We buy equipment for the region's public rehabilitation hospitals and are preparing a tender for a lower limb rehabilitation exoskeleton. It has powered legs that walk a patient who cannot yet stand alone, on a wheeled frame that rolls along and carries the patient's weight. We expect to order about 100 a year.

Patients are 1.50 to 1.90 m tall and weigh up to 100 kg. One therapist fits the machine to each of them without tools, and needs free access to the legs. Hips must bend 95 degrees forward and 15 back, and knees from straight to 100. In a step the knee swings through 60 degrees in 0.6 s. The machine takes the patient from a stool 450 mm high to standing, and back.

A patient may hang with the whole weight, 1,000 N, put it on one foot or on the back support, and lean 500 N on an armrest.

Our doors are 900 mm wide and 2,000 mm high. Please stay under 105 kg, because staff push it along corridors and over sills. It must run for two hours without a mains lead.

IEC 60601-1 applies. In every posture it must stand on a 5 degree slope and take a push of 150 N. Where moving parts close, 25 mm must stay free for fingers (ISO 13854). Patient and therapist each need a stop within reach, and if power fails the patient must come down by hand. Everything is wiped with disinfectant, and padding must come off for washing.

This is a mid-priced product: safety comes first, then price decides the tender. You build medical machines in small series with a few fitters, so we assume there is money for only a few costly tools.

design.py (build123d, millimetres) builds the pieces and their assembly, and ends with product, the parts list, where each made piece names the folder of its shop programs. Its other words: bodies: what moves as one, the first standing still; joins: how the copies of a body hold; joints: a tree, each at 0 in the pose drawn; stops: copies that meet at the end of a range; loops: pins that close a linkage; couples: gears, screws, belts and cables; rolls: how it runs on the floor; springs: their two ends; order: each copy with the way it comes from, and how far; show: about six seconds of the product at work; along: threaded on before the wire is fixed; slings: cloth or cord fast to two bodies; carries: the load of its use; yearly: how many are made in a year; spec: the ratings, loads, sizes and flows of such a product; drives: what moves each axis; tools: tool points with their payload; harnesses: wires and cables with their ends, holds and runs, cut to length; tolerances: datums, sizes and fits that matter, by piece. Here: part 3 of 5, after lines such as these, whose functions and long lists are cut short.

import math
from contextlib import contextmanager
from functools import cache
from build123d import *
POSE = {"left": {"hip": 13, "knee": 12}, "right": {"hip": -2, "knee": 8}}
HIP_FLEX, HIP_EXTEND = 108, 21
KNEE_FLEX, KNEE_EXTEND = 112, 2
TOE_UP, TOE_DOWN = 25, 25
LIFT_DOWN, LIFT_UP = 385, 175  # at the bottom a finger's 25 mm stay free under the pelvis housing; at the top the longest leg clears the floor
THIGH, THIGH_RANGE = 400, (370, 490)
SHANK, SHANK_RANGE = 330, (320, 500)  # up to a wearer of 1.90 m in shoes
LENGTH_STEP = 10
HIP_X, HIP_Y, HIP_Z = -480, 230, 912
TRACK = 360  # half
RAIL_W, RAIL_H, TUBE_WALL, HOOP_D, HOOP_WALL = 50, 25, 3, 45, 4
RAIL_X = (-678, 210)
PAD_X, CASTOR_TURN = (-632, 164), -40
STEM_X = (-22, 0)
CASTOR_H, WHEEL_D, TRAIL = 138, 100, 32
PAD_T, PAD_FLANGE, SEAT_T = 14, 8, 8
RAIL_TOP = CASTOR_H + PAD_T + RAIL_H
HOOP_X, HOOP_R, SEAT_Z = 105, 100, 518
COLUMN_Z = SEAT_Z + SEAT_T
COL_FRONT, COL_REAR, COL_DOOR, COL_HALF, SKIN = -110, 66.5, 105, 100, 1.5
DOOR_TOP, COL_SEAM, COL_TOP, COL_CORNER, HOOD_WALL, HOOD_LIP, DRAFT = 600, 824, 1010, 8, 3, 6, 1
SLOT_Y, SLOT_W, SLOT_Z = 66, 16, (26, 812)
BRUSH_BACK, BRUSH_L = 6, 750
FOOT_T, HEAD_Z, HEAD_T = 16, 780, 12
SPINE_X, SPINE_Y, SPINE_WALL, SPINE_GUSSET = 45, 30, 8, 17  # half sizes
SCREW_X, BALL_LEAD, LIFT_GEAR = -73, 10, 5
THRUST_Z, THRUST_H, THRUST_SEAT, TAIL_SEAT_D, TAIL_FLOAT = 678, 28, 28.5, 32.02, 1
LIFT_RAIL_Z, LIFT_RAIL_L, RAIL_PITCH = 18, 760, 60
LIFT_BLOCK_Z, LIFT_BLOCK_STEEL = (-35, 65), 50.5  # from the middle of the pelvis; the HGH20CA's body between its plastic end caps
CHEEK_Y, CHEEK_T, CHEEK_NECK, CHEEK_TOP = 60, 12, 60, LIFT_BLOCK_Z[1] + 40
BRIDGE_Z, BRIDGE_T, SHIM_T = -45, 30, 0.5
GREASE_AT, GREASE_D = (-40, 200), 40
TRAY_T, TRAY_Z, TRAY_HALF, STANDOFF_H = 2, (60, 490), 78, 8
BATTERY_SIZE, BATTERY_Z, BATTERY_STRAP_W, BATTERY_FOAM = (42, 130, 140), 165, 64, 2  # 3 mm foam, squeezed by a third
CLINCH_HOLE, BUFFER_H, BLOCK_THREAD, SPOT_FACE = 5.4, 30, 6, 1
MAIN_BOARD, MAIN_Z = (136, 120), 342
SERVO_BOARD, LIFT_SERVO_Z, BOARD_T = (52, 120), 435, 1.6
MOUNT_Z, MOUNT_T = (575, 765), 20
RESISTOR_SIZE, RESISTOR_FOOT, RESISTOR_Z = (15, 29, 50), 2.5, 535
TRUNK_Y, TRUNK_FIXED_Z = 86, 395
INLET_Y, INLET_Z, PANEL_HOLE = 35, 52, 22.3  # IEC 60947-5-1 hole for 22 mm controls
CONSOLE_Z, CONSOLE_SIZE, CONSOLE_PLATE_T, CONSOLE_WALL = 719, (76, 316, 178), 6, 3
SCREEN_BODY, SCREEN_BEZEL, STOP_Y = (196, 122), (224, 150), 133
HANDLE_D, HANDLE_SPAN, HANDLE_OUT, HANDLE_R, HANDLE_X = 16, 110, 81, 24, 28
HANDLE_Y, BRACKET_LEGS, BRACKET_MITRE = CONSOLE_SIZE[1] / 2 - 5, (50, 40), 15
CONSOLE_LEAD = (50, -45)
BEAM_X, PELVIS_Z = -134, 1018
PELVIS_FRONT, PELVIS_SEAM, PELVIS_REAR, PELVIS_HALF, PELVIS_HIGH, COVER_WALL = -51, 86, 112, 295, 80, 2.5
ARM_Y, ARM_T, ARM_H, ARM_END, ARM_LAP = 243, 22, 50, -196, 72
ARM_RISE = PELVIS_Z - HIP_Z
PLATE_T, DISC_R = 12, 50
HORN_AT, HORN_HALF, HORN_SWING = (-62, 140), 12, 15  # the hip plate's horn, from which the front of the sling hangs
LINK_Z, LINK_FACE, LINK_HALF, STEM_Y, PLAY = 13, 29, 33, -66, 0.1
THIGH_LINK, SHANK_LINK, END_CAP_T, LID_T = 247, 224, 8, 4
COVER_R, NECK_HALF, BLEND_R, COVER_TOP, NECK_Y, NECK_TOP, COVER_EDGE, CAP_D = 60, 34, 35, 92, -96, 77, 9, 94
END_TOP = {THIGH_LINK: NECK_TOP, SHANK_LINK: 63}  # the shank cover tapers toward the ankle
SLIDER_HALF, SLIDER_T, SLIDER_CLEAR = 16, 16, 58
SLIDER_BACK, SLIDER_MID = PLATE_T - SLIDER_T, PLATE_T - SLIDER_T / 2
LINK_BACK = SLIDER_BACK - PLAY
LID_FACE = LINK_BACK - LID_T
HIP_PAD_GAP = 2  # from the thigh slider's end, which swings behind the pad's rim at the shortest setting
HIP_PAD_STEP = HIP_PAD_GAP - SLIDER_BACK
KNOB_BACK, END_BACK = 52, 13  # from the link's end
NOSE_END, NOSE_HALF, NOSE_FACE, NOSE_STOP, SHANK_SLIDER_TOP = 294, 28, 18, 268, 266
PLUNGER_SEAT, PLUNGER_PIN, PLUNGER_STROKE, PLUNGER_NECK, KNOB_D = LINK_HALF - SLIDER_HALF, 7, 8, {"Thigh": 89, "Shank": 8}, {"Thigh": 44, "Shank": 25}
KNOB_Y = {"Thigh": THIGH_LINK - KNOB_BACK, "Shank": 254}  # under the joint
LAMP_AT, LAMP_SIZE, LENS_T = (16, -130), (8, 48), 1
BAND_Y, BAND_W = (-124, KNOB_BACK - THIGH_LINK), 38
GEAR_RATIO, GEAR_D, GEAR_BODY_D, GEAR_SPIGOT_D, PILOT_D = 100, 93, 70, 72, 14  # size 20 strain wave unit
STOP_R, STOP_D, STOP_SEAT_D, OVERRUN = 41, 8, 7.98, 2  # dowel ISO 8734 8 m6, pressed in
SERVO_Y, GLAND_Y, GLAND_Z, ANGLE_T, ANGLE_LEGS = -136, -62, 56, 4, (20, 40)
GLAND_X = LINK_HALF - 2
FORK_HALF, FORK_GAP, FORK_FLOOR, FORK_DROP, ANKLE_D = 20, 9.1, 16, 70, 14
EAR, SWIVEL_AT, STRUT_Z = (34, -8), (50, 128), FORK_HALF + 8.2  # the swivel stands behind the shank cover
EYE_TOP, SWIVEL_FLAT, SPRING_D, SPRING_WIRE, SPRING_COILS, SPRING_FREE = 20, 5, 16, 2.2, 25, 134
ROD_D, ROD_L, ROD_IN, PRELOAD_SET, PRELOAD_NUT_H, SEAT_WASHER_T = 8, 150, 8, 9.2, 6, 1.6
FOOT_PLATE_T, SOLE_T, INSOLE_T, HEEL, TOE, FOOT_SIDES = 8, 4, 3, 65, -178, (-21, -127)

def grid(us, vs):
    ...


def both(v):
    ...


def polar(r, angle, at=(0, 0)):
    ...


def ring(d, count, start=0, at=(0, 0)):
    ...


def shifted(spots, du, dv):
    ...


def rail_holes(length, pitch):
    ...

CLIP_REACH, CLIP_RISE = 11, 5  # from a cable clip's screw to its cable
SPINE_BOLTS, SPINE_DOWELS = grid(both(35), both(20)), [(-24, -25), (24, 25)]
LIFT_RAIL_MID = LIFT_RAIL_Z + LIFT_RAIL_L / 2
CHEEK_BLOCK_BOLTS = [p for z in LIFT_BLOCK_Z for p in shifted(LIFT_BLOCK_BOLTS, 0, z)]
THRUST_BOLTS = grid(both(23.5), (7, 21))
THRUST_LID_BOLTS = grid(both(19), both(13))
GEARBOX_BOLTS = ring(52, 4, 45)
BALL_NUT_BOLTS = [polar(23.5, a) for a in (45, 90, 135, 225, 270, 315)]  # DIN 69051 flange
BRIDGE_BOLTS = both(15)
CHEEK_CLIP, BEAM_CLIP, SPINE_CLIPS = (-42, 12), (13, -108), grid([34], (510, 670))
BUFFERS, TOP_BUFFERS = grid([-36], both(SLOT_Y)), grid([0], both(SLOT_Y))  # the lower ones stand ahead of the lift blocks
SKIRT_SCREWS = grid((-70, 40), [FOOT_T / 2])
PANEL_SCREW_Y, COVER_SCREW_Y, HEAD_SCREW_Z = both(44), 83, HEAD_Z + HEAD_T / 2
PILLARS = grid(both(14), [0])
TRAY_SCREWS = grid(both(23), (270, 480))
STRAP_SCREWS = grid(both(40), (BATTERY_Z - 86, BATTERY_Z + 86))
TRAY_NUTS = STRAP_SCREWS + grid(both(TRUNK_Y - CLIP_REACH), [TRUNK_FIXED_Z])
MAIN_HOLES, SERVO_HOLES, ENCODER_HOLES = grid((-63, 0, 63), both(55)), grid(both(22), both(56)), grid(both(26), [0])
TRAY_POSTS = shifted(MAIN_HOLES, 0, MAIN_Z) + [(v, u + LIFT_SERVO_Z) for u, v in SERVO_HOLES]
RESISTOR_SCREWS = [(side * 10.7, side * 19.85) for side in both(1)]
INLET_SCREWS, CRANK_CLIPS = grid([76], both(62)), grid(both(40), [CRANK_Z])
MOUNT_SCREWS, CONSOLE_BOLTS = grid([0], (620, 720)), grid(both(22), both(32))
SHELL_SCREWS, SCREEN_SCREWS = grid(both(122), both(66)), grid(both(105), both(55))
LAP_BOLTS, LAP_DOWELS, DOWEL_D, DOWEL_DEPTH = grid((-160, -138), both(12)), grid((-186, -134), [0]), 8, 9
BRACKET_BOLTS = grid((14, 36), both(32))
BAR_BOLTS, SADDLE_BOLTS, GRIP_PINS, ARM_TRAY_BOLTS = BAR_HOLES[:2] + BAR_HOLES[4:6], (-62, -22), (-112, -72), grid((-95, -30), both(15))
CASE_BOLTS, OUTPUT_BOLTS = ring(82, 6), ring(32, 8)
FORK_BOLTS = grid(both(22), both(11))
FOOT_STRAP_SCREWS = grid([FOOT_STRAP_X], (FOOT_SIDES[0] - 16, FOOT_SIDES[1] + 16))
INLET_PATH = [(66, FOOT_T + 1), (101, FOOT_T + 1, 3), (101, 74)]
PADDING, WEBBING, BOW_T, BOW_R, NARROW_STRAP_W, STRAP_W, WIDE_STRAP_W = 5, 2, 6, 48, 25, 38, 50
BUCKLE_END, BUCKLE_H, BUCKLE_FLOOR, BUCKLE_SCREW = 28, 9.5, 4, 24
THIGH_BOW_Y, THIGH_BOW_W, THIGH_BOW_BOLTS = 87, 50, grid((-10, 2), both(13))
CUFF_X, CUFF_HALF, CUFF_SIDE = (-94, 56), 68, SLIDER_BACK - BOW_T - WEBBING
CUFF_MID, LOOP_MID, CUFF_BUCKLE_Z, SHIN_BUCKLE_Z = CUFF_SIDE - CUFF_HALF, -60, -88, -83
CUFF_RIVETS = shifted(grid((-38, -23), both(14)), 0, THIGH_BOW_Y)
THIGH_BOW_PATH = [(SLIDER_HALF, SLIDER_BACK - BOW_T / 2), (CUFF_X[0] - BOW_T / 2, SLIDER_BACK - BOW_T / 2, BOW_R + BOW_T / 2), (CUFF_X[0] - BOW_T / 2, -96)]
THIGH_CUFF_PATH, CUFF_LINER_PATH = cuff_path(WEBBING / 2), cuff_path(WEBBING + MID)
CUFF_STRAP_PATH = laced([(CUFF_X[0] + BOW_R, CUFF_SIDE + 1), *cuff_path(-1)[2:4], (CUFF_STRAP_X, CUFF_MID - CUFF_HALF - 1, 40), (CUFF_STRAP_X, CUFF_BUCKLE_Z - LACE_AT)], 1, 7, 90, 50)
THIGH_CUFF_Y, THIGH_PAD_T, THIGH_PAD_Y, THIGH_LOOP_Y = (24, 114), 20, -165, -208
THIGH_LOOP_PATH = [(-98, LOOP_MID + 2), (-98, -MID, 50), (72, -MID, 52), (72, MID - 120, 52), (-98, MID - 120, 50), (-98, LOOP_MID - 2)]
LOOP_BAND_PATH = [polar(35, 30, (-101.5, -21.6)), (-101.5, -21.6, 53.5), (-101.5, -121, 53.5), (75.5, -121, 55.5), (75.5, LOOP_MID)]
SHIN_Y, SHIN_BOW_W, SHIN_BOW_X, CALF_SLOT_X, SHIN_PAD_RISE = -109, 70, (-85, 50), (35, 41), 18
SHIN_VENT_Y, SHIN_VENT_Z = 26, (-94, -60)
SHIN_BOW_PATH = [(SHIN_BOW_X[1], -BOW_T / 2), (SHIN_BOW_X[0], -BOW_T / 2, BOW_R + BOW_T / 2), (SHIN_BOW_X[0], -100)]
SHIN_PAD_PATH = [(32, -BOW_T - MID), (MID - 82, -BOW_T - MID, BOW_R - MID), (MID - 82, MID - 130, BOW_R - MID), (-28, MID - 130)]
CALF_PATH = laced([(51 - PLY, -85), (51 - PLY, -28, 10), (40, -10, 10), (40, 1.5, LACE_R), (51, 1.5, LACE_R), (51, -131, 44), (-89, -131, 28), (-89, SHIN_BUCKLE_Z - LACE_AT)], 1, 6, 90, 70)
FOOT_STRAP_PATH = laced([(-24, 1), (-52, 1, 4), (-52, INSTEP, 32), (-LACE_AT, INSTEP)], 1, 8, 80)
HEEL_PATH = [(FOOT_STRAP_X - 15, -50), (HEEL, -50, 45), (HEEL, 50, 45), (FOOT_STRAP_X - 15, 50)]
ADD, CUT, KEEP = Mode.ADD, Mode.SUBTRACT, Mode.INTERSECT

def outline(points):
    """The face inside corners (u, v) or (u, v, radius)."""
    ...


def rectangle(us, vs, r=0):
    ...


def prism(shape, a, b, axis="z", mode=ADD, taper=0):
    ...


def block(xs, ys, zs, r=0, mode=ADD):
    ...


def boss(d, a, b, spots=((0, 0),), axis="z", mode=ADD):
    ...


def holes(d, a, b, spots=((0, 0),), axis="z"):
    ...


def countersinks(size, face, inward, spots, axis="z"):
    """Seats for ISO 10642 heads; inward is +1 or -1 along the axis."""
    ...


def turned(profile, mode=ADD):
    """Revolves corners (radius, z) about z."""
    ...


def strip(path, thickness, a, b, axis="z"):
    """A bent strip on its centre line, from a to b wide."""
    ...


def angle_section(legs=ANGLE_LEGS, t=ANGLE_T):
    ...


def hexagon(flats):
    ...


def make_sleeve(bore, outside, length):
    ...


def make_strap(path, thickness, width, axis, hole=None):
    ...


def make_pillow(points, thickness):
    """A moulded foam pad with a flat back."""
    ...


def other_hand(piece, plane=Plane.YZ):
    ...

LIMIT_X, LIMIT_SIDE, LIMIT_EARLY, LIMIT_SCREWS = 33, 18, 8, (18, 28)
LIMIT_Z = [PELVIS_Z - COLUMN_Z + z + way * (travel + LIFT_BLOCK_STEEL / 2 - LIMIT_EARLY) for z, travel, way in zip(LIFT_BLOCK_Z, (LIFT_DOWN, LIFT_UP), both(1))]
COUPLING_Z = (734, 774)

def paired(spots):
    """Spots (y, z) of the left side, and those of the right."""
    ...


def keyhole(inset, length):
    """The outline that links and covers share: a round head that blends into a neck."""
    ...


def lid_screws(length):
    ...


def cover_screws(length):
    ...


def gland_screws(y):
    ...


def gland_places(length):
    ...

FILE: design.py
def nose_outline():
    root = -SHANK_LINK - END_CAP_T
    half = [(LINK_HALF, 4 - SHANK_LINK), (LINK_HALF, root, 10), (NOSE_HALF, root - 16, 10), (NOSE_HALF, -NOSE_END, 3)]
    return half + [(-x, *rest) for x, *rest in half[::-1]]


def link_features(length, groove_end):
    """What thigh link and shank link share."""
    block(both(COVER_R), (STEM_Y, COVER_R), (LINK_BACK, LINK_Z), mode=CUT)
    block(both(SLIDER_HALF + PLAY), (-groove_end, 0), (LINK_BACK, PLATE_T + PLAY), mode=CUT)  # the slider's groove
    holes(GEAR_BODY_D, LINK_Z, LINK_FACE)
    holes(5, LINK_Z, LINK_FACE, CASE_BOLTS)
    holes(STOP_SEAT_D, LINK_Z, LINK_FACE, [(0, -STOP_R)])
    # pocket under the servo board, with a pad in each corner
    quarter = [(28, 51, 5.5), (17, 51, 5), (17, 62, 5.5)]
    half = quarter + [(-x, y, r) for x, y, r in quarter[::-1]]
    prism([(s * x, SERVO_Y + s * y, r) for s in (1, -1) for x, y, r in half], LINK_FACE - 12, LINK_FACE, mode=CUT)
    holes(3, LINK_FACE - 9, LINK_FACE, shifted(SERVO_HOLES, 0, SERVO_Y) + paired([p for y in gland_places(length) for p in gland_screws(y)]))
    spots = cover_screws(length) + [(26, END_BACK - length)]
    holes(3.4, 0, LINK_FACE, spots)
    holes(6.5, LINK_BACK, LINK_FACE - 12, spots)
    holes(4, LINK_BACK, LINK_BACK + 13, lid_screws(length))
    holes(4, -length, 12 - length, END_CAP_SCREWS[length], "y")


END_CAP_SCREWS, SOLE_LEAD_AT = {THIGH_LINK: grid(both(9), [21]), SHANK_LINK: grid(both(18), [24])}, (-22, 46)


def make_thigh_link():
    with BuildPart() as part:
        prism(keyhole(NECK_HALF - LINK_HALF, THIGH_LINK), LINK_BACK, LINK_FACE)
        link_features(THIGH_LINK, THIGH_LINK)
        holes(4, PLATE_T, PLATE_T + 12, [(0, END_BACK - THIGH_LINK)])  # the slider's stop screw
        holes(10, *both(LINK_HALF), [(-KNOB_Y["Thigh"], SLIDER_MID)], "x")  # M10 x 1 index plunger, from either side
    return part.part


def make_shank_link():
    with BuildPart() as part:
        plunger = [(0, -KNOB_Y["Shank"])]
        prism(keyhole(NECK_HALF - LINK_HALF, SHANK_LINK), LINK_BACK, LINK_FACE)
        prism(nose_outline(), LINK_BACK, NOSE_FACE)
        boss(20, NOSE_FACE, LINK_FACE, plunger)
        link_features(SHANK_LINK, NOSE_END)
        holes(10, PLATE_T, LINK_FACE, plunger)  # M10 x 1 index plunger
        holes(5, *both(NOSE_HALF), [(-NOSE_STOP, SLIDER_MID)], "x")  # the slider's stop screw, from either side
    return part.part


def lid_features(length):
    block(both(LINK_HALF), (-length, STEM_Y - 2), (0, LID_T), 3)
    holes(4.5, 0, LID_T, lid_screws(length))
    countersinks(4, 0, 1, lid_screws(length))
    holes(6, 0, LID_T, paired(cover_screws(length)[2:]))


def make_thigh_lid():
    with BuildPart() as part:
        lid_features(THIGH_LINK)
        holes(8, 0, LID_T, [(0, END_BACK - THIGH_LINK)])
    return part.part


def make_shank_lid():
    with BuildPart() as part:
        prism(nose_outline(), 0, LID_T)
        lid_features(SHANK_LINK)
    return part.part


def make_end_cap(length, passage):
    """passage: half the width, the bottom and the top of what runs on through it."""
    with BuildPart() as part:
        top = END_TOP[length]
        prism([(-NECK_HALF, LID_FACE, 3), (NECK_HALF, LID_FACE, 3), (NECK_HALF, top, COVER_EDGE), (-NECK_HALF, top, COVER_EDGE)], -END_CAP_T, 0, "y")
        chamfer(part.edges().group_by(Axis.Y)[0], 1.5)
        block(both(passage[0]), (-END_CAP_T, 0), passage[1:], mode=CUT)
        holes(4.5, -END_CAP_T, 0, END_CAP_SCREWS[length], "y")
        holes(8, -END_CAP_T, -4, END_CAP_SCREWS[length], "y")
        holes(7, -END_CAP_T, 0, paired([SOLE_LEAD_AT]), "y")
    return part.part


def make_thigh_end_cap():
    return make_end_cap(THIGH_LINK, (SLIDER_HALF + 0.4, SLIDER_BACK - 0.4, PLATE_T + 0.4))


def make_shank_end_cap():
    return make_end_cap(SHANK_LINK, (NECK_HALF, LID_FACE, NOSE_FACE + 0.3))


def cover_skin(inset, length, end):
    plan, high, low = keyhole(inset, length + 2), COVER_TOP - inset, end - inset
    with BuildPart() as part:
        prism(plan, LINK_FACE - inset, high + 1)
        prism([(70, high), (-60 + inset / 5, high, 45 - inset), (NECK_Y + inset / 5, NECK_TOP - inset, 60 + inset), (-length - 3, low), (-length - 3, 100), (70, 100)], -70, 70, "x", CUT)
        rim = [e for e in part.edges() if e.bounding_box().min.Z > low - 1 and (abs(e.center().X) > 1 or e.center().Y > 0)]
        fillet(rim, COVER_EDGE - inset)
        block(both(70), (-length - inset, 70), (0, 100), mode=KEEP)
    return part.part


@cache
def link_cover(length, *glands):
    outside, inside = cover_skin(0, length - 0.3, END_TOP[length]), cover_skin(COVER_WALL, length, END_TOP[length])
    with BuildPart() as part:
        add(outside)
        add(inside, mode=CUT)
        boss(12, LINK_FACE, LINK_FACE + 10, cover_screws(length))
        holes(4, LINK_FACE, LINK_FACE + 7, cover_screws(length))
        holes(CAP_D + 1, COVER_TOP - 1, COVER_TOP)
        for y in glands:
            prism([(y - 10, 0), (y + 10, 0), (y + 10, GLAND_Z + 10, 10), (y - 10, GLAND_Z + 10, 10)], 0, COVER_R, "x", CUT)
    return part.part


def make_left_thigh_cover():
    return link_cover(THIGH_LINK, GLAND_Y, END_BACK - THIGH_LINK)


def make_right_thigh_cover():
    return other_hand(link_cover(THIGH_LINK, GLAND_Y, END_BACK - THIGH_LINK))


SHANK_SLOPE = (NECK_TOP - END_TOP[SHANK_LINK]) / (NECK_Y + SHANK_LINK + 3)
LAMP = Pos(*LAMP_AT, NECK_TOP + SHANK_SLOPE * (LAMP_AT[1] - NECK_Y)) * Rot(math.degrees(math.atan(SHANK_SLOPE)), 0, 0)


def lamp_window(grow, depth):
    with BuildPart() as part:
        block(*(both(size / 2 + grow) for size in LAMP_SIZE), (-depth, 0), 2 + grow)
    return part.part


def make_status_lens():
    return lamp_window(0, LENS_T)


@cache
def make_left_shank_cover():
    cover, cuts = link_cover(SHANK_LINK, GLAND_Y), [LAMP * lamp_window(0.2, LENS_T), LAMP * lamp_window(-1.5, 2 * COVER_WALL)]
    with BuildPart() as part:
        add(cover)
        add(cuts, mode=CUT)
    return part.part


def make_right_shank_cover():
    return other_hand(make_left_shank_cover())


def make_joint_cap():
    with BuildPart() as part:
        r = CAP_D / 2
        turned([(0, 0), (r, 0), (r, 1.5), (r - 1.5, 3), (r - 4, 3), (r - 5, 2), (0, 2)])
    return part.part


def make_gland_bracket():
    """An angle on the link's face."""
    with BuildPart() as part:
        prism(angle_section(), -11, 11, "y")
        holes(3.4, 0, ANGLE_T, shifted(gland_screws(0), -GLAND_X, 0))
        holes(12, -ANGLE_T, 0, [(0, GLAND_Z - LINK_FACE)], "x")  # M12 x 1.5 gland
    return part.part


def make_gland():
    with BuildPart() as part:
        turned([(0, -8), (6, -8), (6, 5.5), (8.4, 5.5), (8.4, 16), (6, 22), (0, 22)])
        prism(hexagon(15), 0, 3.5)
        holes(6.8, -8, 22)
    return part.part


def output_seat(first, last):
    """Pilot and bolt circle for a gear unit's output flange, and the groove in which the stop pin runs between two angles."""
    holes(PILOT_D, SLIDER_BACK, PLATE_T)
    holes(6.6, SLIDER_BACK, PLATE_T, OUTPUT_BOLTS)
    holes(10.5, SLIDER_BACK, 6.2, OUTPUT_BOLTS)
    with BuildSketch() as groove:
        with BuildLine(mode=Mode.PRIVATE):
            arc = CenterArc((0, 0), STOP_R, first, last - first)
        SlotArc(arc, STOP_D + 0.6)
    prism(groove.sketch, PLATE_T - 6, PLATE_T, mode=CUT)


def to_hip(spots):
    """Spots (x, z) of the pelvis, in the hip's frame."""
    return shifted(spots, BEAM_X - HIP_X, ARM_RISE)


@cache
def make_left_hip_plate():
    with BuildPart() as part:
        end, low, high, slant = BEAM_X + ARM_END + ARM_LAP - HIP_X, ARM_RISE - ARM_H / 2, ARM_RISE + ARM_H / 2, 30
        front, rear = polar(DISC_R, 180 - slant), polar(DISC_R, -slant)
        lean = math.tan(math.radians(slant))
        boss(2 * DISC_R, 0, PLATE_T)
        tip, under, over = HORN_AT[0], HORN_AT[1] - HORN_HALF, HORN_AT[1] + HORN_HALF
        horn = [(24, high, 30), (tip + 24, over, 30), (tip, over, 4), (tip, under, 4), (front[0] + (low + 12 - front[1]) * lean, low + 12, 12)]
        prism([rear, (rear[0] + (low - rear[1]) * lean, low, 30), (end, low), (end, high), *horn, front], 0, PLATE_T)
        holes(6, tip, tip + 16, [(HORN_AT[1], PLATE_T / 2)], "x")
        output_seat(270 - HIP_FLEX - OVERRUN, 270 + HIP_EXTEND + OVERRUN)
        holes(DOWEL_D, PLATE_T - DOWEL_DEPTH, PLATE_T, to_hip(LAP_DOWELS))
        holes(6, 0, PLATE_T, to_hip(LAP_BOLTS) + grid(BAR_BOLTS, [ARM_RISE]))
    return part.part


def make_right_hip_plate():
    return other_hand(make_left_hip_plate())


def index_holes(kind, lengths):
    """Where the index plunger meets a slider at each length."""
    return [length - KNOB_Y[kind] for length in range(lengths[0], lengths[1] + 1, LENGTH_STEP)]


@cache
def make_left_thigh_slider():
    with BuildPart() as part:
        with BuildSketch(Plane.XY.offset(SLIDER_BACK)) as sketch:
            Circle(DISC_R)
            add(outline(rectangle(both(SLIDER_HALF), (0, THIGH_RANGE[0] - SLIDER_CLEAR), 4)))
            fillet(sketch.vertices().filter_by_position(Axis.Y, DISC_R - 10, DISC_R), 25)
        extrude(amount=SLIDER_T)
        output_seat(270 - KNEE_EXTEND, 270 + KNEE_FLEX + OVERRUN)
        short, long = (v - THIGH_LINK + END_BACK for v in THIGH_RANGE)
        steps = grid(index_holes("Thigh", THIGH_RANGE), [SLIDER_MID])
        block(both(3.7), (short - 3.5, long + 3.5), (SLIDER_BACK, PLATE_T), 3.7, CUT)  # for the stop screw
        holes(6.1, SLIDER_HALF - PLUNGER_PIN - 1, SLIDER_HALF, steps, "x")
        countersinks(3.5, SLIDER_HALF, -1, steps, "x")
        holes(5, SLIDER_BACK, PLATE_T, shifted(THIGH_BOW_BOLTS, 0, THIGH_BOW_Y))
    return part.part


def make_right_thigh_slider():
    return other_hand(make_left_thigh_slider())


STOP_GROOVE = (SHANK_RANGE[0] - NOSE_STOP - 2.5, SHANK_RANGE[1] - NOSE_STOP + 2.5)
STOP_GROOVE_W, STOP_GROOVE_DEPTH = 6, 4.5


def make_shank_slider():
    with BuildPart() as part:
        w, top, (x, y), faces = SLIDER_HALF, SHANK_SLIDER_TOP, SWIVEL_AT, both(SLIDER_T / 2)
        steps, throat = grid([0], index_holes("Shank", SHANK_RANGE)), SHANK_RANGE[0] - NOSE_END - 6
        # the two flats of the tongue land on the fork's floor and stop the ankle
        toe_stop = [polar(s, 180 - TOE_UP, polar(FORK_FLOOR, 270 - TOE_UP)) for s in (15, 4)]
        heel_stop = [polar(s, TOE_DOWN, polar(FORK_FLOOR, 270 + TOE_DOWN)) for s in (4, 14)]
        spur = [(x + 3, 12, 12), (x + 3, y - 22, 20), (x + 9, y - 6, 10), (x + 9, y + 9, 8), (x - 9, y + 9, 8), (x - 9, throat, 5.5), (w, throat, 5.5)]  # carries the swivel behind the nose
        prism([(-w, top, 4), (-w, 20, 40), *toe_stop, *heel_stop, *spur, (w, top, 4)], *faces)
        prism(rectangle(STOP_GROOVE, both(STOP_GROOVE_W / 2), STOP_GROOVE_W / 2), -w, STOP_GROOVE_DEPTH - w, "x", CUT)
        holes(6.1, *faces, steps)
        for face, inward in zip(faces, (1, -1)):
            countersinks(3.5, face, inward, steps)
        holes(ANKLE_D, *faces)
        holes(5, -2 * w, 0, axis="x")  # set screw that holds the pin
        holes(8, *faces, [SWIVEL_AT])
    return part.part


def make_plunger(kind):
    """The threaded body of an index plunger; z = 0 is on the slider."""
    with BuildPart() as part:
        top = PLUNGER_SEAT + PLUNGER_NECK[kind]
        turned([(0, 1), (5, 1), (5, PLUNGER_SEAT), (5.9, PLUNGER_SEAT), (5.9, top), (0, top)])
        prism(hexagon(12), PLUNGER_SEAT, PLUNGER_SEAT + 6)
        holes(6.03, 0, 12 + PLUNGER_STROKE)
        holes(4.1, 0, top)
    return part.part


def make_knob(kind):
    """The plunger's star knob and its sprung pin."""
    with BuildPart() as part:
        top, d = PLUNGER_SEAT + PLUNGER_NECK[kind], KNOB_D[kind]
        boss(d, top, top + 14)
        holes(round(0.32 * d), top, top + 14, ring(d + 4, 6))
        fillet(part.edges().group_by(Axis.Z)[-1], 2)
        turned([(0, -PLUNGER_PIN), (2.4, -PLUNGER_PIN), (2.99, 0.6 - PLUNGER_PIN), (2.99, 12), (2, 12), (2, top), (0, top)])
    return part.part


# ======== Pads, cuffs and straps

def make_hip_pad():
    with BuildPart() as part:
        add(make_pillow(rectangle(both(58), (-60, 78), 56), 20))
        split(bisect_by=Plane.XY.offset(HIP_PAD_STEP))
        prism(rectangle(both(48), (HIP_PAD_GAP - SLIDER_CLEAR, 74), 46), 0, HIP_PAD_STEP, taper=-3)  # the stepped back
    return part.part


def make_thigh_pad():
    return make_pillow(rectangle(both(75), both(88), 55), THIGH_PAD_T)


BAND_PATH = [(-62, 1), (-NECK_HALF - 1, 1, 3), (-NECK_HALF - 1, NECK_TOP - LID_FACE + 1, COVER_EDGE + 1),
             (NECK_HALF + 1, NECK_TOP - LID_FACE + 1, COVER_EDGE + 1), (NECK_HALF + 1, 1, 3), (62, 1)]


def make_pad_band():
    return make_strap(BAND_PATH, WEBBING, BAND_W, "y", (15, 0, COVER_R, [(0, SLIDER_MID - LID_FACE)], "x"))


def make_thigh_loop():
    return make_strap(THIGH_LOOP_PATH, PADDING, 92, "y")


def make_loop_band():
    """Sewn to one end of the thigh loop; it wraps over the other and holds there by hook-and-loop tape, for girths up to 620."""
    return make_strap(LOOP_BAND_PATH, WEBBING, WIDE_STRAP_W, "y")


def make_thigh_bow():
    with BuildPart() as part:
        strip(THIGH_BOW_PATH, BOW_T, *both(THIGH_BOW_W / 2), "y")
        holes(5.5, SLIDER_BACK - BOW_T, SLIDER_BACK, THIGH_BOW_BOLTS)
        countersinks(5, SLIDER_BACK - BOW_T, 1, THIGH_BOW_BOLTS)
        holes(4.2, SLIDER_BACK - BOW_T, SLIDER_BACK, shifted(CUFF_RIVETS, 0, -THIGH_BOW_Y))
        holes(6, CUFF_X[0] - BOW_T, CUFF_X[0], [(0, CUFF_BUCKLE_Z + BUCKLE_SCREW)], "x")
    return part.part


def make_cuff(path, thickness, hole):
    """Wide over the thigh, narrow behind the knee."""
    with BuildPart() as part:
        low, narrow = THIGH_CUFF_Y[0], THIGH_BOW_Y - THIGH_BOW_W / 2 - 2
        strip(path, thickness, *THIGH_CUFF_Y, "y")
        prism([(-26, low), (70, low), (70, narrow), (0, narrow, 12)], -160, 0, mode=CUT)
        holes(hole, -160, 0, CUFF_RIVETS)  # in both sides, so that it serves either leg
    return part.part


def make_thigh_cuff():
    return make_cuff(THIGH_CUFF_PATH, WEBBING, 4.2)


def make_cuff_liner():
    """Stands above the rivets' heads, and peels out for washing."""
    return make_cuff(CUFF_LINER_PATH, PADDING, 13)


def make_cuff_strap():
    """Riveted to the bow with the cuff; it runs round the back of the thigh to the buckle on the bow's front."""
    return make_strap(CUFF_STRAP_PATH, WEBBING, WIDE_STRAP_W, "y", (4.2, CUFF_SIDE, CUFF_SIDE + WEBBING, shifted(CUFF_RIVETS, 0, -THIGH_BOW_Y)))


SHIN_BOW_SCREWS = [p for p in lid_screws(SHANK_LINK) if abs(p[1] - SHIN_Y) < SHIN_BOW_W / 2]


def make_shin_bow():
    with BuildPart() as part:
        screws = shifted(SHIN_BOW_SCREWS, 0, -SHIN_Y)
        strip(SHIN_BOW_PATH, BOW_T, *both(SHIN_BOW_W / 2), "y")
        holes(4.5, -BOW_T, 0, screws)
        countersinks(4, -BOW_T, 1, screws)
        block(CALF_SLOT_X, both(STRAP_W / 2 + 2), (-BOW_T, 0), 1.5, CUT)  # for the calf strap's sewn loop
        holes(6, -90, -80, [(0, SHIN_BUCKLE_Z + BUCKLE_SCREW)], "x")
        for y in both(SHIN_VENT_Y):
            prism(rectangle((y - BOW_T / 2, y + BOW_T / 2), SHIN_VENT_Z, BOW_T / 2), -90, -80, "x", CUT)
    return part.part


def make_shin_pad():
    """Lines the whole bow, and wraps on round the inner side."""
    with BuildPart() as part:
        strip(SHIN_PAD_PATH, PADDING, -58, 58, "y")
        for side in both(1):
            prism([(-32, side * 58), (-22, side * 46, 8), (40, side * 46), (40, side * 58)], -20, 0, mode=CUT)
    return part.part


def make_calf_strap():
    """From the bow's rear end round the calf to the buckle on its front."""
    return make_strap(CALF_PATH, WEBBING, STRAP_W, "y")


# ======== Ankle and foot; z from the middle of the fork

FORK_END, SOLE_CLIP_Y = 34, -52


def make_ankle_fork():
    with BuildPart() as part:
        prism([(-FORK_END, -FORK_DROP), (FORK_END, -FORK_DROP), (EAR[0] + 11, EAR[1] + 4, 8), (0, 24, 18), (-22, 4, 14), (-22, -FORK_FLOOR + 2, 6), (-FORK_END, -24, 4)], *both(FORK_HALF))
        block((-50, 50), (-FORK_FLOOR, 30), both(FORK_GAP), mode=CUT)
        holes(ANKLE_D + 2, *both(FORK_HALF))
        holes(5, *both(FORK_HALF), [EAR])
        holes(6, -FORK_DROP, 20 - FORK_DROP, FORK_BOLTS, "y")
        holes(25, -FORK_DROP, 40 - FORK_DROP, [(0, 0)], "y")  # saves weight at the end of the leg
        holes(4, -FORK_END, 8 - FORK_END, [(SOLE_CLIP_Y, 0)], "x")  # for the clip of the insole's lead
    return part.part


def make_ankle_pin():
    with BuildPart() as part:
        r, groove = ANKLE_D / 2 - 0.015, -FORK_HALF - 0.1
        turned([(0, groove - 3.5), (r - 0.5, groove - 3.5), (r, groove - 3), (r, groove - 1.25), (5, groove - 1.25), (5, groove), (r, groove),  # DIN 6799 size 10
                (r, FORK_HALF + 0.1), (9.5, FORK_HALF + 0.1), (9.5, FORK_HALF + 2), (9, FORK_HALF + 2.5), (0, FORK_HALF + 2.5)])
    return part.part


def make_ankle_bush():
    """Pressed into a cheek of the fork from inside; z = 0 is under its flange."""
    with BuildPart() as part:
        r, length = ANKLE_D / 2, FORK_HALF - FORK_GAP
        turned([(r + 0.015, -length), (r + 1, -length), (r + 1, 0), (11, 0), (11, 1), (r + 0.015, 1)])
    return part.part

def make_swivel():
    """Guides the spring rod, which runs along y, and turns in the slider's spur."""
    with BuildPart() as part:
        r, groove, top = 3.97, -SLIDER_T / 2 - 0.15, STRUT_Z + 8
        turned([(0, groove - 3), (r - 0.4, groove - 3), (r, groove - 2.6), (r, groove - 0.75), (3, groove - 0.75), (3, groove), (r, groove),  # DIN 6799 size 6
                (r, SLIDER_T / 2 + 0.05), (7.5, SLIDER_T / 2 + 0.05), (7.5, top - 0.5), (7, top), (0, top)])
        block(both(8), (-8, -SWIVEL_FLAT), (STRUT_Z - 8, top), mode=CUT)
        holes(ROD_D + 0.2, -8, 8, [(0, STRUT_Z)], "y")
    return part.part


def make_spring_eye():
    with BuildPart() as part:
        block(both(8), (-8, EYE_TOP), both(8))
        holes(6.1, -8, 8)
        holes(ROD_D - 0.05, EYE_TOP - ROD_IN - 4.5, EYE_TOP, axis="y")  # M8, cut tight, so that it grips the rod
    return part.part


EAR_DRAWN = Vector(*EAR).rotate(Axis.Z, -TOE_UP)
STRUT = Vector(*SWIVEL_AT) - EAR_DRAWN
SPRING_SEAT = EYE_TOP + PRELOAD_SET + 2 * PRELOAD_NUT_H + SEAT_WASHER_T
SPRING_FITTED = STRUT.length - SPRING_SEAT - SEAT_WASHER_T - SWIVEL_FLAT


def make_spring_rod():
    """Threaded for the eye and the preload nuts; the thread ends before the spring could go solid."""
    return make_pin(ROD_D, ROD_L, 0.5)


def make_toe_spring():
    return make_sleeve(SPRING_D - 2 * SPRING_WIRE, SPRING_D, SPRING_FITTED)


def foot_outline(inset=0, tab=True):
    outer, inner = FOOT_SIDES[0] - inset, FOOT_SIDES[1] + inset
    sole = [(HEEL - inset, inner, 40), (TOE + inset, inner, 40), (TOE + inset, outer, 50)]
    return sole + ([(-36, outer, 8), (-36, FORK_HALF, 4), (36, FORK_HALF, 4), (HEEL, outer - 10, 20)] if tab else [(HEEL - inset, outer, 40)])


def make_foot_plate():
    with BuildPart() as part:
        faces = both(FOOT_PLATE_T / 2)
        prism(foot_outline(), *faces, "y")
        holes(6.6, *faces, FORK_BOLTS, "y")
        holes(4, *faces, FOOT_STRAP_SCREWS, "y")
    return part.part


def make_sole():
    with BuildPart() as part:
        prism(foot_outline(), *both(SOLE_T / 2), "y")
        holes(13, *both(SOLE_T / 2), FORK_BOLTS, "y")
    return part.part


def make_insole():
    with BuildPart() as part:
        prism(foot_outline(5, False), *both(INSOLE_T / 2), "y")
        for x, z in FOOT_STRAP_SCREWS:
            prism(rectangle((x - 21, x + 21), (z - 14, z + 14)), *both(INSOLE_T / 2), "y", CUT)
    return part.part


FOOT_MID = sum(FOOT_SIDES) / 2


def make_foot_strap():
    """One half; it stands on z = 0 and reaches along y to the buckle."""
    with BuildPart() as part:
        strip(FOOT_STRAP_PATH, WEBBING, *both(STRAP_W / 2), "x")
        holes(4.5, 0, WEBBING, [(0, FOOT_STRAP_SCREWS[1][1] - FOOT_MID)])
    return part.part


def make_heel_strap():
    return make_strap(HEEL_PATH, WEBBING, 38, "z")


# ======== Standard parts

CAP_HEAD = {3: 5.5, 4: 7, 5: 8.5, 6: 10, 8: 13, 10: 16}
BUTTON_HEAD = {2.5: 4.7, 3: 5.7, 4: 7.6, 5: 9.5, 6: 10.5}


def make_screw(d, length, head, key, depth):
    with BuildPart() as part:
        top = head[-1][1]
        turned([(0, -length), (0.38 * d, -length), (d / 2, 0.12 * d - length), *head, (0, top)])
        prism(hexagon(key), top - depth, top, mode=CUT)
    return part.part


def make_cap_screw(d, length):
    r = CAP_HEAD[d] / 2
    return make_screw(d, length, [(d / 2, 0), (r, 0), (r, 0.9 * d), (r - 0.1 * d, d)], 0.8 * d, 0.55 * d)


def make_button_screw(d, length):
    r = BUTTON_HEAD[d] / 2
    return make_screw(d, length, [(d / 2, 0), (r, 0), (r, 0.08 * d), (0.8 * r, 0.4 * d, 0.5 * d), (0.4 * d, 0.55 * d)], 0.6 * d, 0.35 * d)


def make_countersunk_screw(d, length):
    return make_screw(d, length, [(d / 2, -0.62 * d), (1.12 * d, 0)], 0.6 * d, 0.4 * d)


def make_shoulder_screw(d, length, shoulder, grip, head):
    """ISO 7379; z = 0 is the shoulder's end."""
    r = shoulder / 2 - 0.01
    return make_screw(d, length, [(d / 2, 0), (r, 0), (r, grip), (head[0] / 2, grip), (head[0] / 2, grip + head[1])], shoulder / 2, 2.5)


def make_set_screw(d, length):
    return make_screw(d, length, [(d / 2, 0)], d / 2, 0.5 * d)


def make_pin(d, length, edge=0.6):
    with BuildPart() as part:
        boss(d, 0, length)
        chamfer(part.edges().filter_by(GeomType.CIRCLE), edge)
    return part.part


def make_rivet(grip):
    with BuildPart() as part:
        turned([(0, 2.4), (3.5, 2.4, 2.3), (3.5, 0), (2, 0), (2, -grip), (3.5, -grip), (3.5, -grip - 2.4, 2.3), (0, -grip - 2.4)])
    return part.part


def make_insert(d, length):
    with BuildPart() as part:
        boss(d + 1, -length, 0)
        holes(d, -length, 0)
    return part.part


def make_clinch_nut():
    with BuildPart() as part:
        turned([(2, -0.9), (CLINCH_HOLE / 2, -0.9), (CLINCH_HOLE / 2, 0), (3.95, 0), (3.95, 2), (2, 2)])
    return part.part


def make_e_clip(groove, thickness):
    with BuildPart() as part:
        boss(2 * groove, 0, thickness)
        holes(groove, 0, thickness)
        block((0, groove), both(0.42 * groove), (0, thickness), mode=CUT)
    return part.part


def make_rubber_foot(height):
    with BuildPart() as part:
        boss(12, -height, 0)
    return part.part


def make_o_ring():
    with BuildPart() as part:
        Torus(GEAR_SPIGOT_D / 2 + 0.5, 0.5)
    return part.part


def make_nylon_nut(d, flats, body, height):
    with BuildPart() as part:
        prism(hexagon(flats), 0, body)
        boss(flats - 1, 0, height)
        holes(d, 0, height)
    return part.part


# ======== Assembly: every copy is placed, given to its body and listed in the order of fitting by one call
# Screws, studs and castor stems that have no lock nut go in with medium threadlocker

PLACES, BODIES, ORDER, JOINS, JOINTS = {}, {"frame": []}, [[]], [], []
STOPS, COUPLES, LOOPS, SPRINGS, DRIVES, TOOLS, SLINGS = [], [], [], [], [], [], []
X, Y, Z, THREADED = Vector(1, 0, 0), Vector(0, 1, 0), Vector(0, 0, 1), "threaded"


class Station:
    """A frame on a body. On the right side it stands for the mirror image of that frame."""

    def __init__(self, body, frame=Location(), side="left"):
        self.body, self.frame, self.side = body, frame, side

    def moved(self, at=Location(), body=None):
        return Station(body or self.body, self.frame * at, self.side)

    def sides(self):
        return [Station(self.body, self.frame, side) for side in POSE]

    def point(self, *p):
        at = (self.frame * Pos(*p)).position
        return [round(v, 6) for v in (at.X, at.Y if self.side == "left" else -at.Y, at.Z)]

    def way(self, v):
        return [round(b - a, 6) for a, b in zip(self.point(0, 0, 0), self.point(*Vector(v).normalized()))]

    def place(self, piece, at=Location(), flip="x"):
        """flip names the axis across which the piece is symmetric, or is the mirror image of the left one."""
        here = self.moved(at)
        sign = {axis: -1 if self.side == "right" and flip == axis else 1 for axis in "xz"}
        PLACES.setdefault(piece, []).append(Location(Plane(here.point(0, 0, 0), here.way(X * sign["x"]), here.way(Z * sign["z"]))))
        name = f"{piece}-{len(PLACES[piece])}"
        BODIES.setdefault(self.body, []).append(name)
        return name

    def step(self, names, way, travel):
        """way is a direction, several moves in turn, or THREADED."""
        if isinstance(way, Vector):
            how = {"from": self.way(way), "travel": travel}
        else:
            how = {"in_place": way} if way == THREADED else {"path": [[move.length * v for v in self.way(move)] for move in way]}
        ORDER[-1].append({"put": names, **how} if any("put" in s for s in ORDER[-1]) else {"put": names})
        return names

    def put(self, piece, at=Location(), way=Z, travel=80, flip="x", **joins):
        name, = self.step([self.place(piece, at, flip)], way, travel)
        for kind, others in joins.items():
            JOINS.extend([name, other, kind] for other in ([others] if isinstance(others, str) else others))
        return name

    def fix(self, piece, way, face, spots=((0, 0),), travel=None, **joins):
        """Screws, pins or nuts whose own z points along way, at spots on a face."""
        axis = [abs(v) for v in way].index(1)
        names = [self.place(piece, toward([*p[:axis], face, *p[axis:]], way)) for p in spots]
        JOINS.extend([name, other, kind] for name in names for kind, other in joins.items())
        return self.step(names, way, travel or float(piece.rpartition("x")[2]) + 20)

    @contextmanager
    def group(self, name, way, travel):
        ORDER.append([])
        yield
        steps = ORDER.pop()
        ORDER[-1].append({"group": name, "steps": steps})
        self.step([f"@{name}"], way, travel)

    def joint(self, name, kind, on, axis, **more):
        JOINTS.append({"name": name, "type": kind, "on": on.body, "moves": self.body, "at": self.point(0, 0, 0), "axis": self.way(axis), **more})


def toward(at, way):
    return Location(Plane(at, x_dir=Y if way.X else X, z_dir=way))


def fit_bearing(name, fixed, turning, at, way, pressed_in=None, travel=60):
    rings = fixed.step([fixed.place(f"{name} outer ring", at), turning.place(f"{name} inner ring", at)], way, travel)
    if pressed_in:
        JOINS.append([rings[0], pressed_in, "press"])
    return rings[1]


def fit_clip(station, piece, at, normal, reach):
    """A P-clip and its screw; gives the frame whose y is the cable's axis."""
    seat = station.moved(Location(Plane(at, x_dir=reach, z_dir=normal)))
    name = seat.put(piece, travel=12, flip="y")
    seat.fix("Button screw M4x6", Z, 2, travel=12)
    return name, seat.moved(Pos(CLIP_REACH, 0, CLIP_RISE))


def fit_with_washer(station, way, face, spots, d, length):
    station.fix(f"Large washer M{d}", way, face, spots, 20)
    station.fix(f"Button screw M{d}x{length}", way, face + {4: 1, 6: 1.6}[d] * sum(way), spots)


def fit_buckle(station, piece, at, along, out):
    return station.moved(Location(Plane(at, x_dir=along, z_dir=out))).put(piece, travel=20, flip="y")


FLOOR = Station("frame")
COLUMN = FLOOR.moved(Pos(0, 0, COLUMN_Z))
CONSOLE = COLUMN.moved(Pos(COL_REAR, 0, CONSOLE_Z))
CARRIAGE = Station("carriage", Pos(0, 0, PELVIS_Z))
PELVIS = CARRIAGE.moved(Pos(BEAM_X, 0, 0))
CLIPS, LIMBS, WHEELS = {}, {}, []


def fit_base():
    rails = FLOOR.step([s.place("Base rail", Pos(0, -TRACK, RAIL_TOP - RAIL_H / 2), "y") for s in FLOOR.sides()], Z, 0)
    hoops = [FLOOR.put("Hoop", Pos(x, 0, RAIL_TOP), weld=rails) for x in both(HOOP_X)]  # MIG fillets
    FLOOR.put("Column seat", Pos(0, 0, SEAT_Z), weld=hoops)
    corners = [(s.moved(Pos(x, -TRACK, 0)), end, rail) for s, rail in zip(FLOOR.sides(), rails) for x, end in zip(PAD_X, ("front", "rear"))]
    for s, _, rail in corners:
        s.put("Castor pad", Pos(0, 0, CASTOR_H), -Z, 30, "y", weld=rail)
    for s, rail in zip(FLOOR.sides(), rails):
        for x, turn in zip(RAIL_X, (180, 0)):
            s.moved(Pos(x, -TRACK, RAIL_TOP - RAIL_H / 2) * Rot(0, 0, turn)).put("Tube plug", way=X, travel=30, flip="y", press=rail)  # its ribs are 0.5 oversize; drawn smooth
    for (pad, end, _), x in zip(corners, STEM_X * 2):
        s = pad.moved(Pos(x, 0, 0))
        name = f"{s.side} {end}"
        swivel = s.moved(Rot(0, 0, CASTOR_TURN if s.side == "left" else -CASTOR_TURN), f"{name} castor")
        wheels = swivel.moved(Pos(TRAIL, 0, WHEEL_D / 2), f"{name} wheels")
        unit = s.step([s.place("Castor stem"), swivel.place("Castor body", flip="y"), wheels.place("Castor wheels", Rot(90, 0, 0))], -Z, 30)
        swivel.joint(f"{name} swivel", "hinge", s, Z)
        wheels.joint(f"{name} wheel", "hinge", swivel, Y if s.side == "left" else -Y)
        WHEELS.append([f"{name} wheel", unit[2]])


def fit_lift():
    c = COLUMN
    axis = c.moved(Pos(SCREW_X, 0, 0))
    turning, bridge = axis.moved(body="ball screw"), CARRIAGE.moved(Pos(SCREW_X, 0, BRIDGE_Z))
    foot = c.put("Column foot")
    c.fix("Spine dowel", Z, FOOT_T - 8, SPINE_DOWELS, 20, press=foot)
    c.fix("Buffer", Z, FOOT_T, BUFFERS, 30)
    with c.group("spine", Z, 40):
        spine = c.put("Spine")
        c.fix("Spine dowel", Z, HEAD_Z - 8, SPINE_DOWELS, 20, press=spine)
        for s, rider in zip(c.sides(), CARRIAGE.sides()):
            s.put("Lift rail", toward((0, -SPINE_Y, LIFT_RAIL_MID), -Y), Z, 800)
            s.fix("Cap screw M5x16", -Y, -SPINE_Y - 9, [(0, LIFT_RAIL_MID + z) for z in rail_holes(LIFT_RAIL_L, RAIL_PITCH)])
            for z in LIFT_BLOCK_Z:
                rider.put("Lift block", toward((0, -SPINE_Y, z), -Y), Z, 400)
        with c.group("ball screw", -X, 80):
            screw = turning.place("Ball screw")
            nut = c.step([screw, bridge.place("Ball nut")], Z, 0)[1]
            bridge.put("Nut bridge", travel=330)
            bridge.fix("Cap screw M6x25", -Z, -10, BALL_NUT_BOLTS)
            tail = fit_bearing("Tail bearing", axis, turning, Pos(0, 0, FOOT_T - 9), -Z)
            top = THRUST_Z + THRUST_H
            axis.put("Thrust block", Pos(0, 0, THRUST_Z), travel=100)
            rings = [fit_bearing("Thrust bearing", axis, turning, Pos(0, 0, top - z), Z, travel=100) for z in (22, 11)]  # back to back, shut in by the lid
            JOINS.extend([inner, screw, "press"] for inner in rings + [tail])
            turning.put("Lock nut", Pos(0, 0, top))
            axis.put("Thrust lid", Pos(0, 0, top))
            axis.fix("Cap screw M4x12", Z, top + 4, THRUST_LID_BOLTS)
            turning.put("Screw key", way=X, travel=10)
            coupling = turning.put("Coupling", Pos(0, 0, COUPLING_Z[0]), clamp=screw)
        c.fix("Cap screw M6x70", -X, 2 * SCREW_X + SPINE_X, shifted(THRUST_BOLTS, 0, THRUST_Z))
    c.fix("Cap screw M10x45", -Z, -SEAT_T, SPINE_BOLTS)
    for s in CARRIAGE.sides():
        face = -CHEEK_Y - CHEEK_T
        bolts = [(SCREW_X + x, BRIDGE_Z + BRIDGE_T / 2) for x in BRIDGE_BOLTS]
        s.fix("Bridge shim", -Y, SHIM_T - CHEEK_Y, bolts, 20)  # picked to fill the gap that the blocks leave
        s.put("Cheek", Pos(0, -SLOT_Y, 0), -Y, flip="y")
        s.fix("Cap screw M5x16", -Y, face + SPOT_FACE, CHEEK_BLOCK_BOLTS)
        s.fix("Cap screw M8x30", -Y, face, bolts)
        CLIPS[s.side, "cheek"] = fit_clip(s, "Cable clip", (CHEEK_CLIP[0], face, CHEEK_CLIP[1]), -Y, X)
    with c.group("column head", Z, 80):
        head = c.put("Head plate", Pos(0, 0, HEAD_Z))
        motor = c.step([axis.place("Lift motor", Pos(0, 0, HEAD_Z + HEAD_T)), turning.place("Lift motor shaft", Pos(0, 0, HEAD_Z + HEAD_T))], Z, 60)
        axis.fix("Cap screw M5x18", -Z, HEAD_Z, GEARBOX_BOLTS)
        c.fix("Hood pillar", Z, HEAD_Z + HEAD_T, PILLARS, 20)
        c.fix("Cap screw M6x25", -Z, HEAD_Z, PILLARS)
        for at in TOP_BUFFERS:
            c.put("Top buffer", Pos(*at, HEAD_Z), -Z, glue=head)
    JOINS.append([coupling, motor[1], "clamp"])
    c.fix("Cap screw M10x30", Z, HEAD_Z + HEAD_T, SPINE_BOLTS)
    for z, turn in zip(LIMIT_Z, (0, 180)):
        seat = c.moved(Pos(LIMIT_X, SPINE_Y, z) * Rot(0, turn, 0))
        seat.put("Limit switch", way=Y)
        seat.fix("Cap screw M3x25", Y, LIMIT_SIDE, grid([0], LIMIT_SCREWS))
    CARRIAGE.joint("lift", "slide", c, Z, range=[-LIFT_DOWN, LIFT_UP])
    turning.joint("ball screw", "hinge", c, Z)
    COUPLES.append({"follows": "ball screw", "drive": "lift", "ratio": -360 / BALL_LEAD, "between": [screw, nut], "unit": True})
    DRIVES.append({"joint": "lift", "by": motor, "rated": 3000, "peak": 6000, "speed": 3000 / 60 / LIFT_GEAR * BALL_LEAD, "brake": True})


TRAY_FACE = SPINE_X + TRAY_T
BOARD_X = SPINE_X + STANDOFF_H
MAIN = COLUMN.moved(Location(Plane((BOARD_X, 0, MAIN_Z), x_dir=Y, z_dir=X)))
LIFT_SERVO = COLUMN.moved(Location(Plane((BOARD_X, 0, LIFT_SERVO_Z), x_dir=Z, z_dir=X)))


def fit_electrics():
    c, panel = COLUMN, INLET_PATH[-1][0] + 1
    with c.group("tray", X, 80):
        tray = c.put("Tray", Pos(SPINE_X, 0, 0))
        posts = c.step([c.place("Standoff M3x8", toward((SPINE_X, *p), X)) for p in TRAY_POSTS], -X, 20)
        JOINS.extend([post, tray, "press"] for post in posts)
        c.fix("Clinch nut", -X, SPINE_X, TRAY_NUTS, 20, press=tray)
        for y in both(BATTERY_SIZE[1] / 2 + 6):
            c.put("Battery stop", toward((TRAY_FACE, y, BATTERY_Z), -X), X, glue=tray)
        pack = c.put("Battery", Pos(TRAY_FACE, 0, BATTERY_Z), X)
        for z in both(56):
            c.put("Foam strip", Pos(TRAY_FACE + BATTERY_SIZE[0], 0, BATTERY_Z + z), X, glue=pack)
        c.put("Battery strap", Pos(TRAY_FACE, 0, BATTERY_Z), X)
        c.fix("Button screw M4x6", X, TRAY_FACE + 2, STRAP_SCREWS)
    c.fix("Button screw M4x10", X, TRAY_FACE, TRAY_SCREWS)
    MAIN.put("Main board")
    LIFT_SERVO.put("Servo board")
    c.fix("Button screw M3x6", X, BOARD_X + BOARD_T, TRAY_POSTS)
    c.put("Brake resistor", Pos(SPINE_X, 0, RESISTOR_Z), X)
    c.fix("Button screw M3x8", X, SPINE_X + RESISTOR_FOOT, shifted(RESISTOR_SCREWS, 0, RESISTOR_Z))
    for s in c.sides():
        CLIPS[s.side, "tray"] = fit_clip(s, "Cable clip", (TRAY_FACE, CLIP_REACH - TRUNK_Y, TRUNK_FIXED_Z), X, -Y)
        for place, (x, z) in zip(("low", "high"), SPINE_CLIPS):
            CLIPS[s.side, place] = fit_clip(s, "Cable clip", (x, -SPINE_Y, z), -Y, X)
    c.put("Inlet bracket", way=X)
    c.fix("Button screw M4x10", Z, FOOT_T + 2, INLET_SCREWS)
    for piece, y in zip(("Main switch", "Charge socket"), both(INLET_Y)):
        c.fix(piece, X, panel, [(y, INLET_Z)], 40)
        c.fix("Panel nut", -X, panel - 2, [(y, INLET_Z)], 25)
    with c.group("front panel", -X, 40):
        front = c.put("Front panel", Pos(COL_FRONT, 0, 0))
        for s in c.sides():
            s.put("Slot brush", Pos(COL_FRONT + SKIN, -SLOT_Y, SLOT_Z[0] + BRUSH_L / 2), X, flip="z", glue=front)
    c.fix("Button screw M4x10", -X, COL_FRONT, grid(PANEL_SCREW_Y, (FOOT_T / 2, HEAD_SCREW_Z)))


def cover_column():
    for s in COLUMN.sides():
        s.put(f"{s.side.title()} column cover", way=[Y * -10, Z * COL_SEAM], flip="y")
        s.fix("Button screw M4x10", -Y, -COL_HALF, SKIRT_SCREWS)
        s.fix("Button screw M4x10", -X, COL_FRONT, [(-COVER_SCREW_Y, HEAD_SCREW_Z)])
    COLUMN.fix("Hole plug", Y, COL_HALF, [GREASE_AT], 20, snap="Right column cover-1")


def fit_console():
    c, s, depth = COLUMN, CONSOLE, CONSOLE_SIZE[0]
    c.put("Console mount", Pos(SPINE_X, 0, 0), X)
    c.fix("Countersunk screw M6x30", X, SPINE_X + MOUNT_T, MOUNT_SCREWS)
    c.put("Rear panel", Pos(COL_REAR - SKIN, 0, 0), X)
    with s.group("console plate", X, 40):
        plate = s.put("Console plate")
        s.fix("Grommet", X, 0, [CONSOLE_LEAD], 20, press=plate)  # its groove snaps over the plate
        for side in s.moved(Pos(0, -HANDLE_Y, 0)).sides():
            side.put("Handle bracket", Pos(CONSOLE_PLATE_T, 0, 0), X, flip="z")
            side.fix("Button screw M6x20", -X, 0, BRACKET_BOLTS)
            side.fix("Lock nut M6", X, CONSOLE_PLATE_T + ANGLE_T, BRACKET_BOLTS, 50)
            side.put("Handle", Pos(HANDLE_X, 0, 0), -Y)
            side.fix("Cap screw M8x20", Y, ANGLE_T, grid([HANDLE_X], both(HANDLE_SPAN / 2)))
    s.fix("Cap screw M6x40", X, CONSOLE_PLATE_T, CONSOLE_BOLTS)
    with s.group("console", X, 60):
        s.put("Console shell")
        s.put("Screen", Pos(depth, 0, 0), X)
        s.fix("Button screw M4x8", -X, depth - CONSOLE_WALL, SCREEN_SCREWS)
        s.fix("Stop button", X, depth, grid(both(STOP_Y), [0]), 50)
        s.fix("Panel nut", -X, depth - CONSOLE_WALL, grid(both(STOP_Y), [0]), 90)
    s.fix("Button screw M4x8", X, CONSOLE_PLATE_T + CONSOLE_WALL, SHELL_SCREWS, 100)
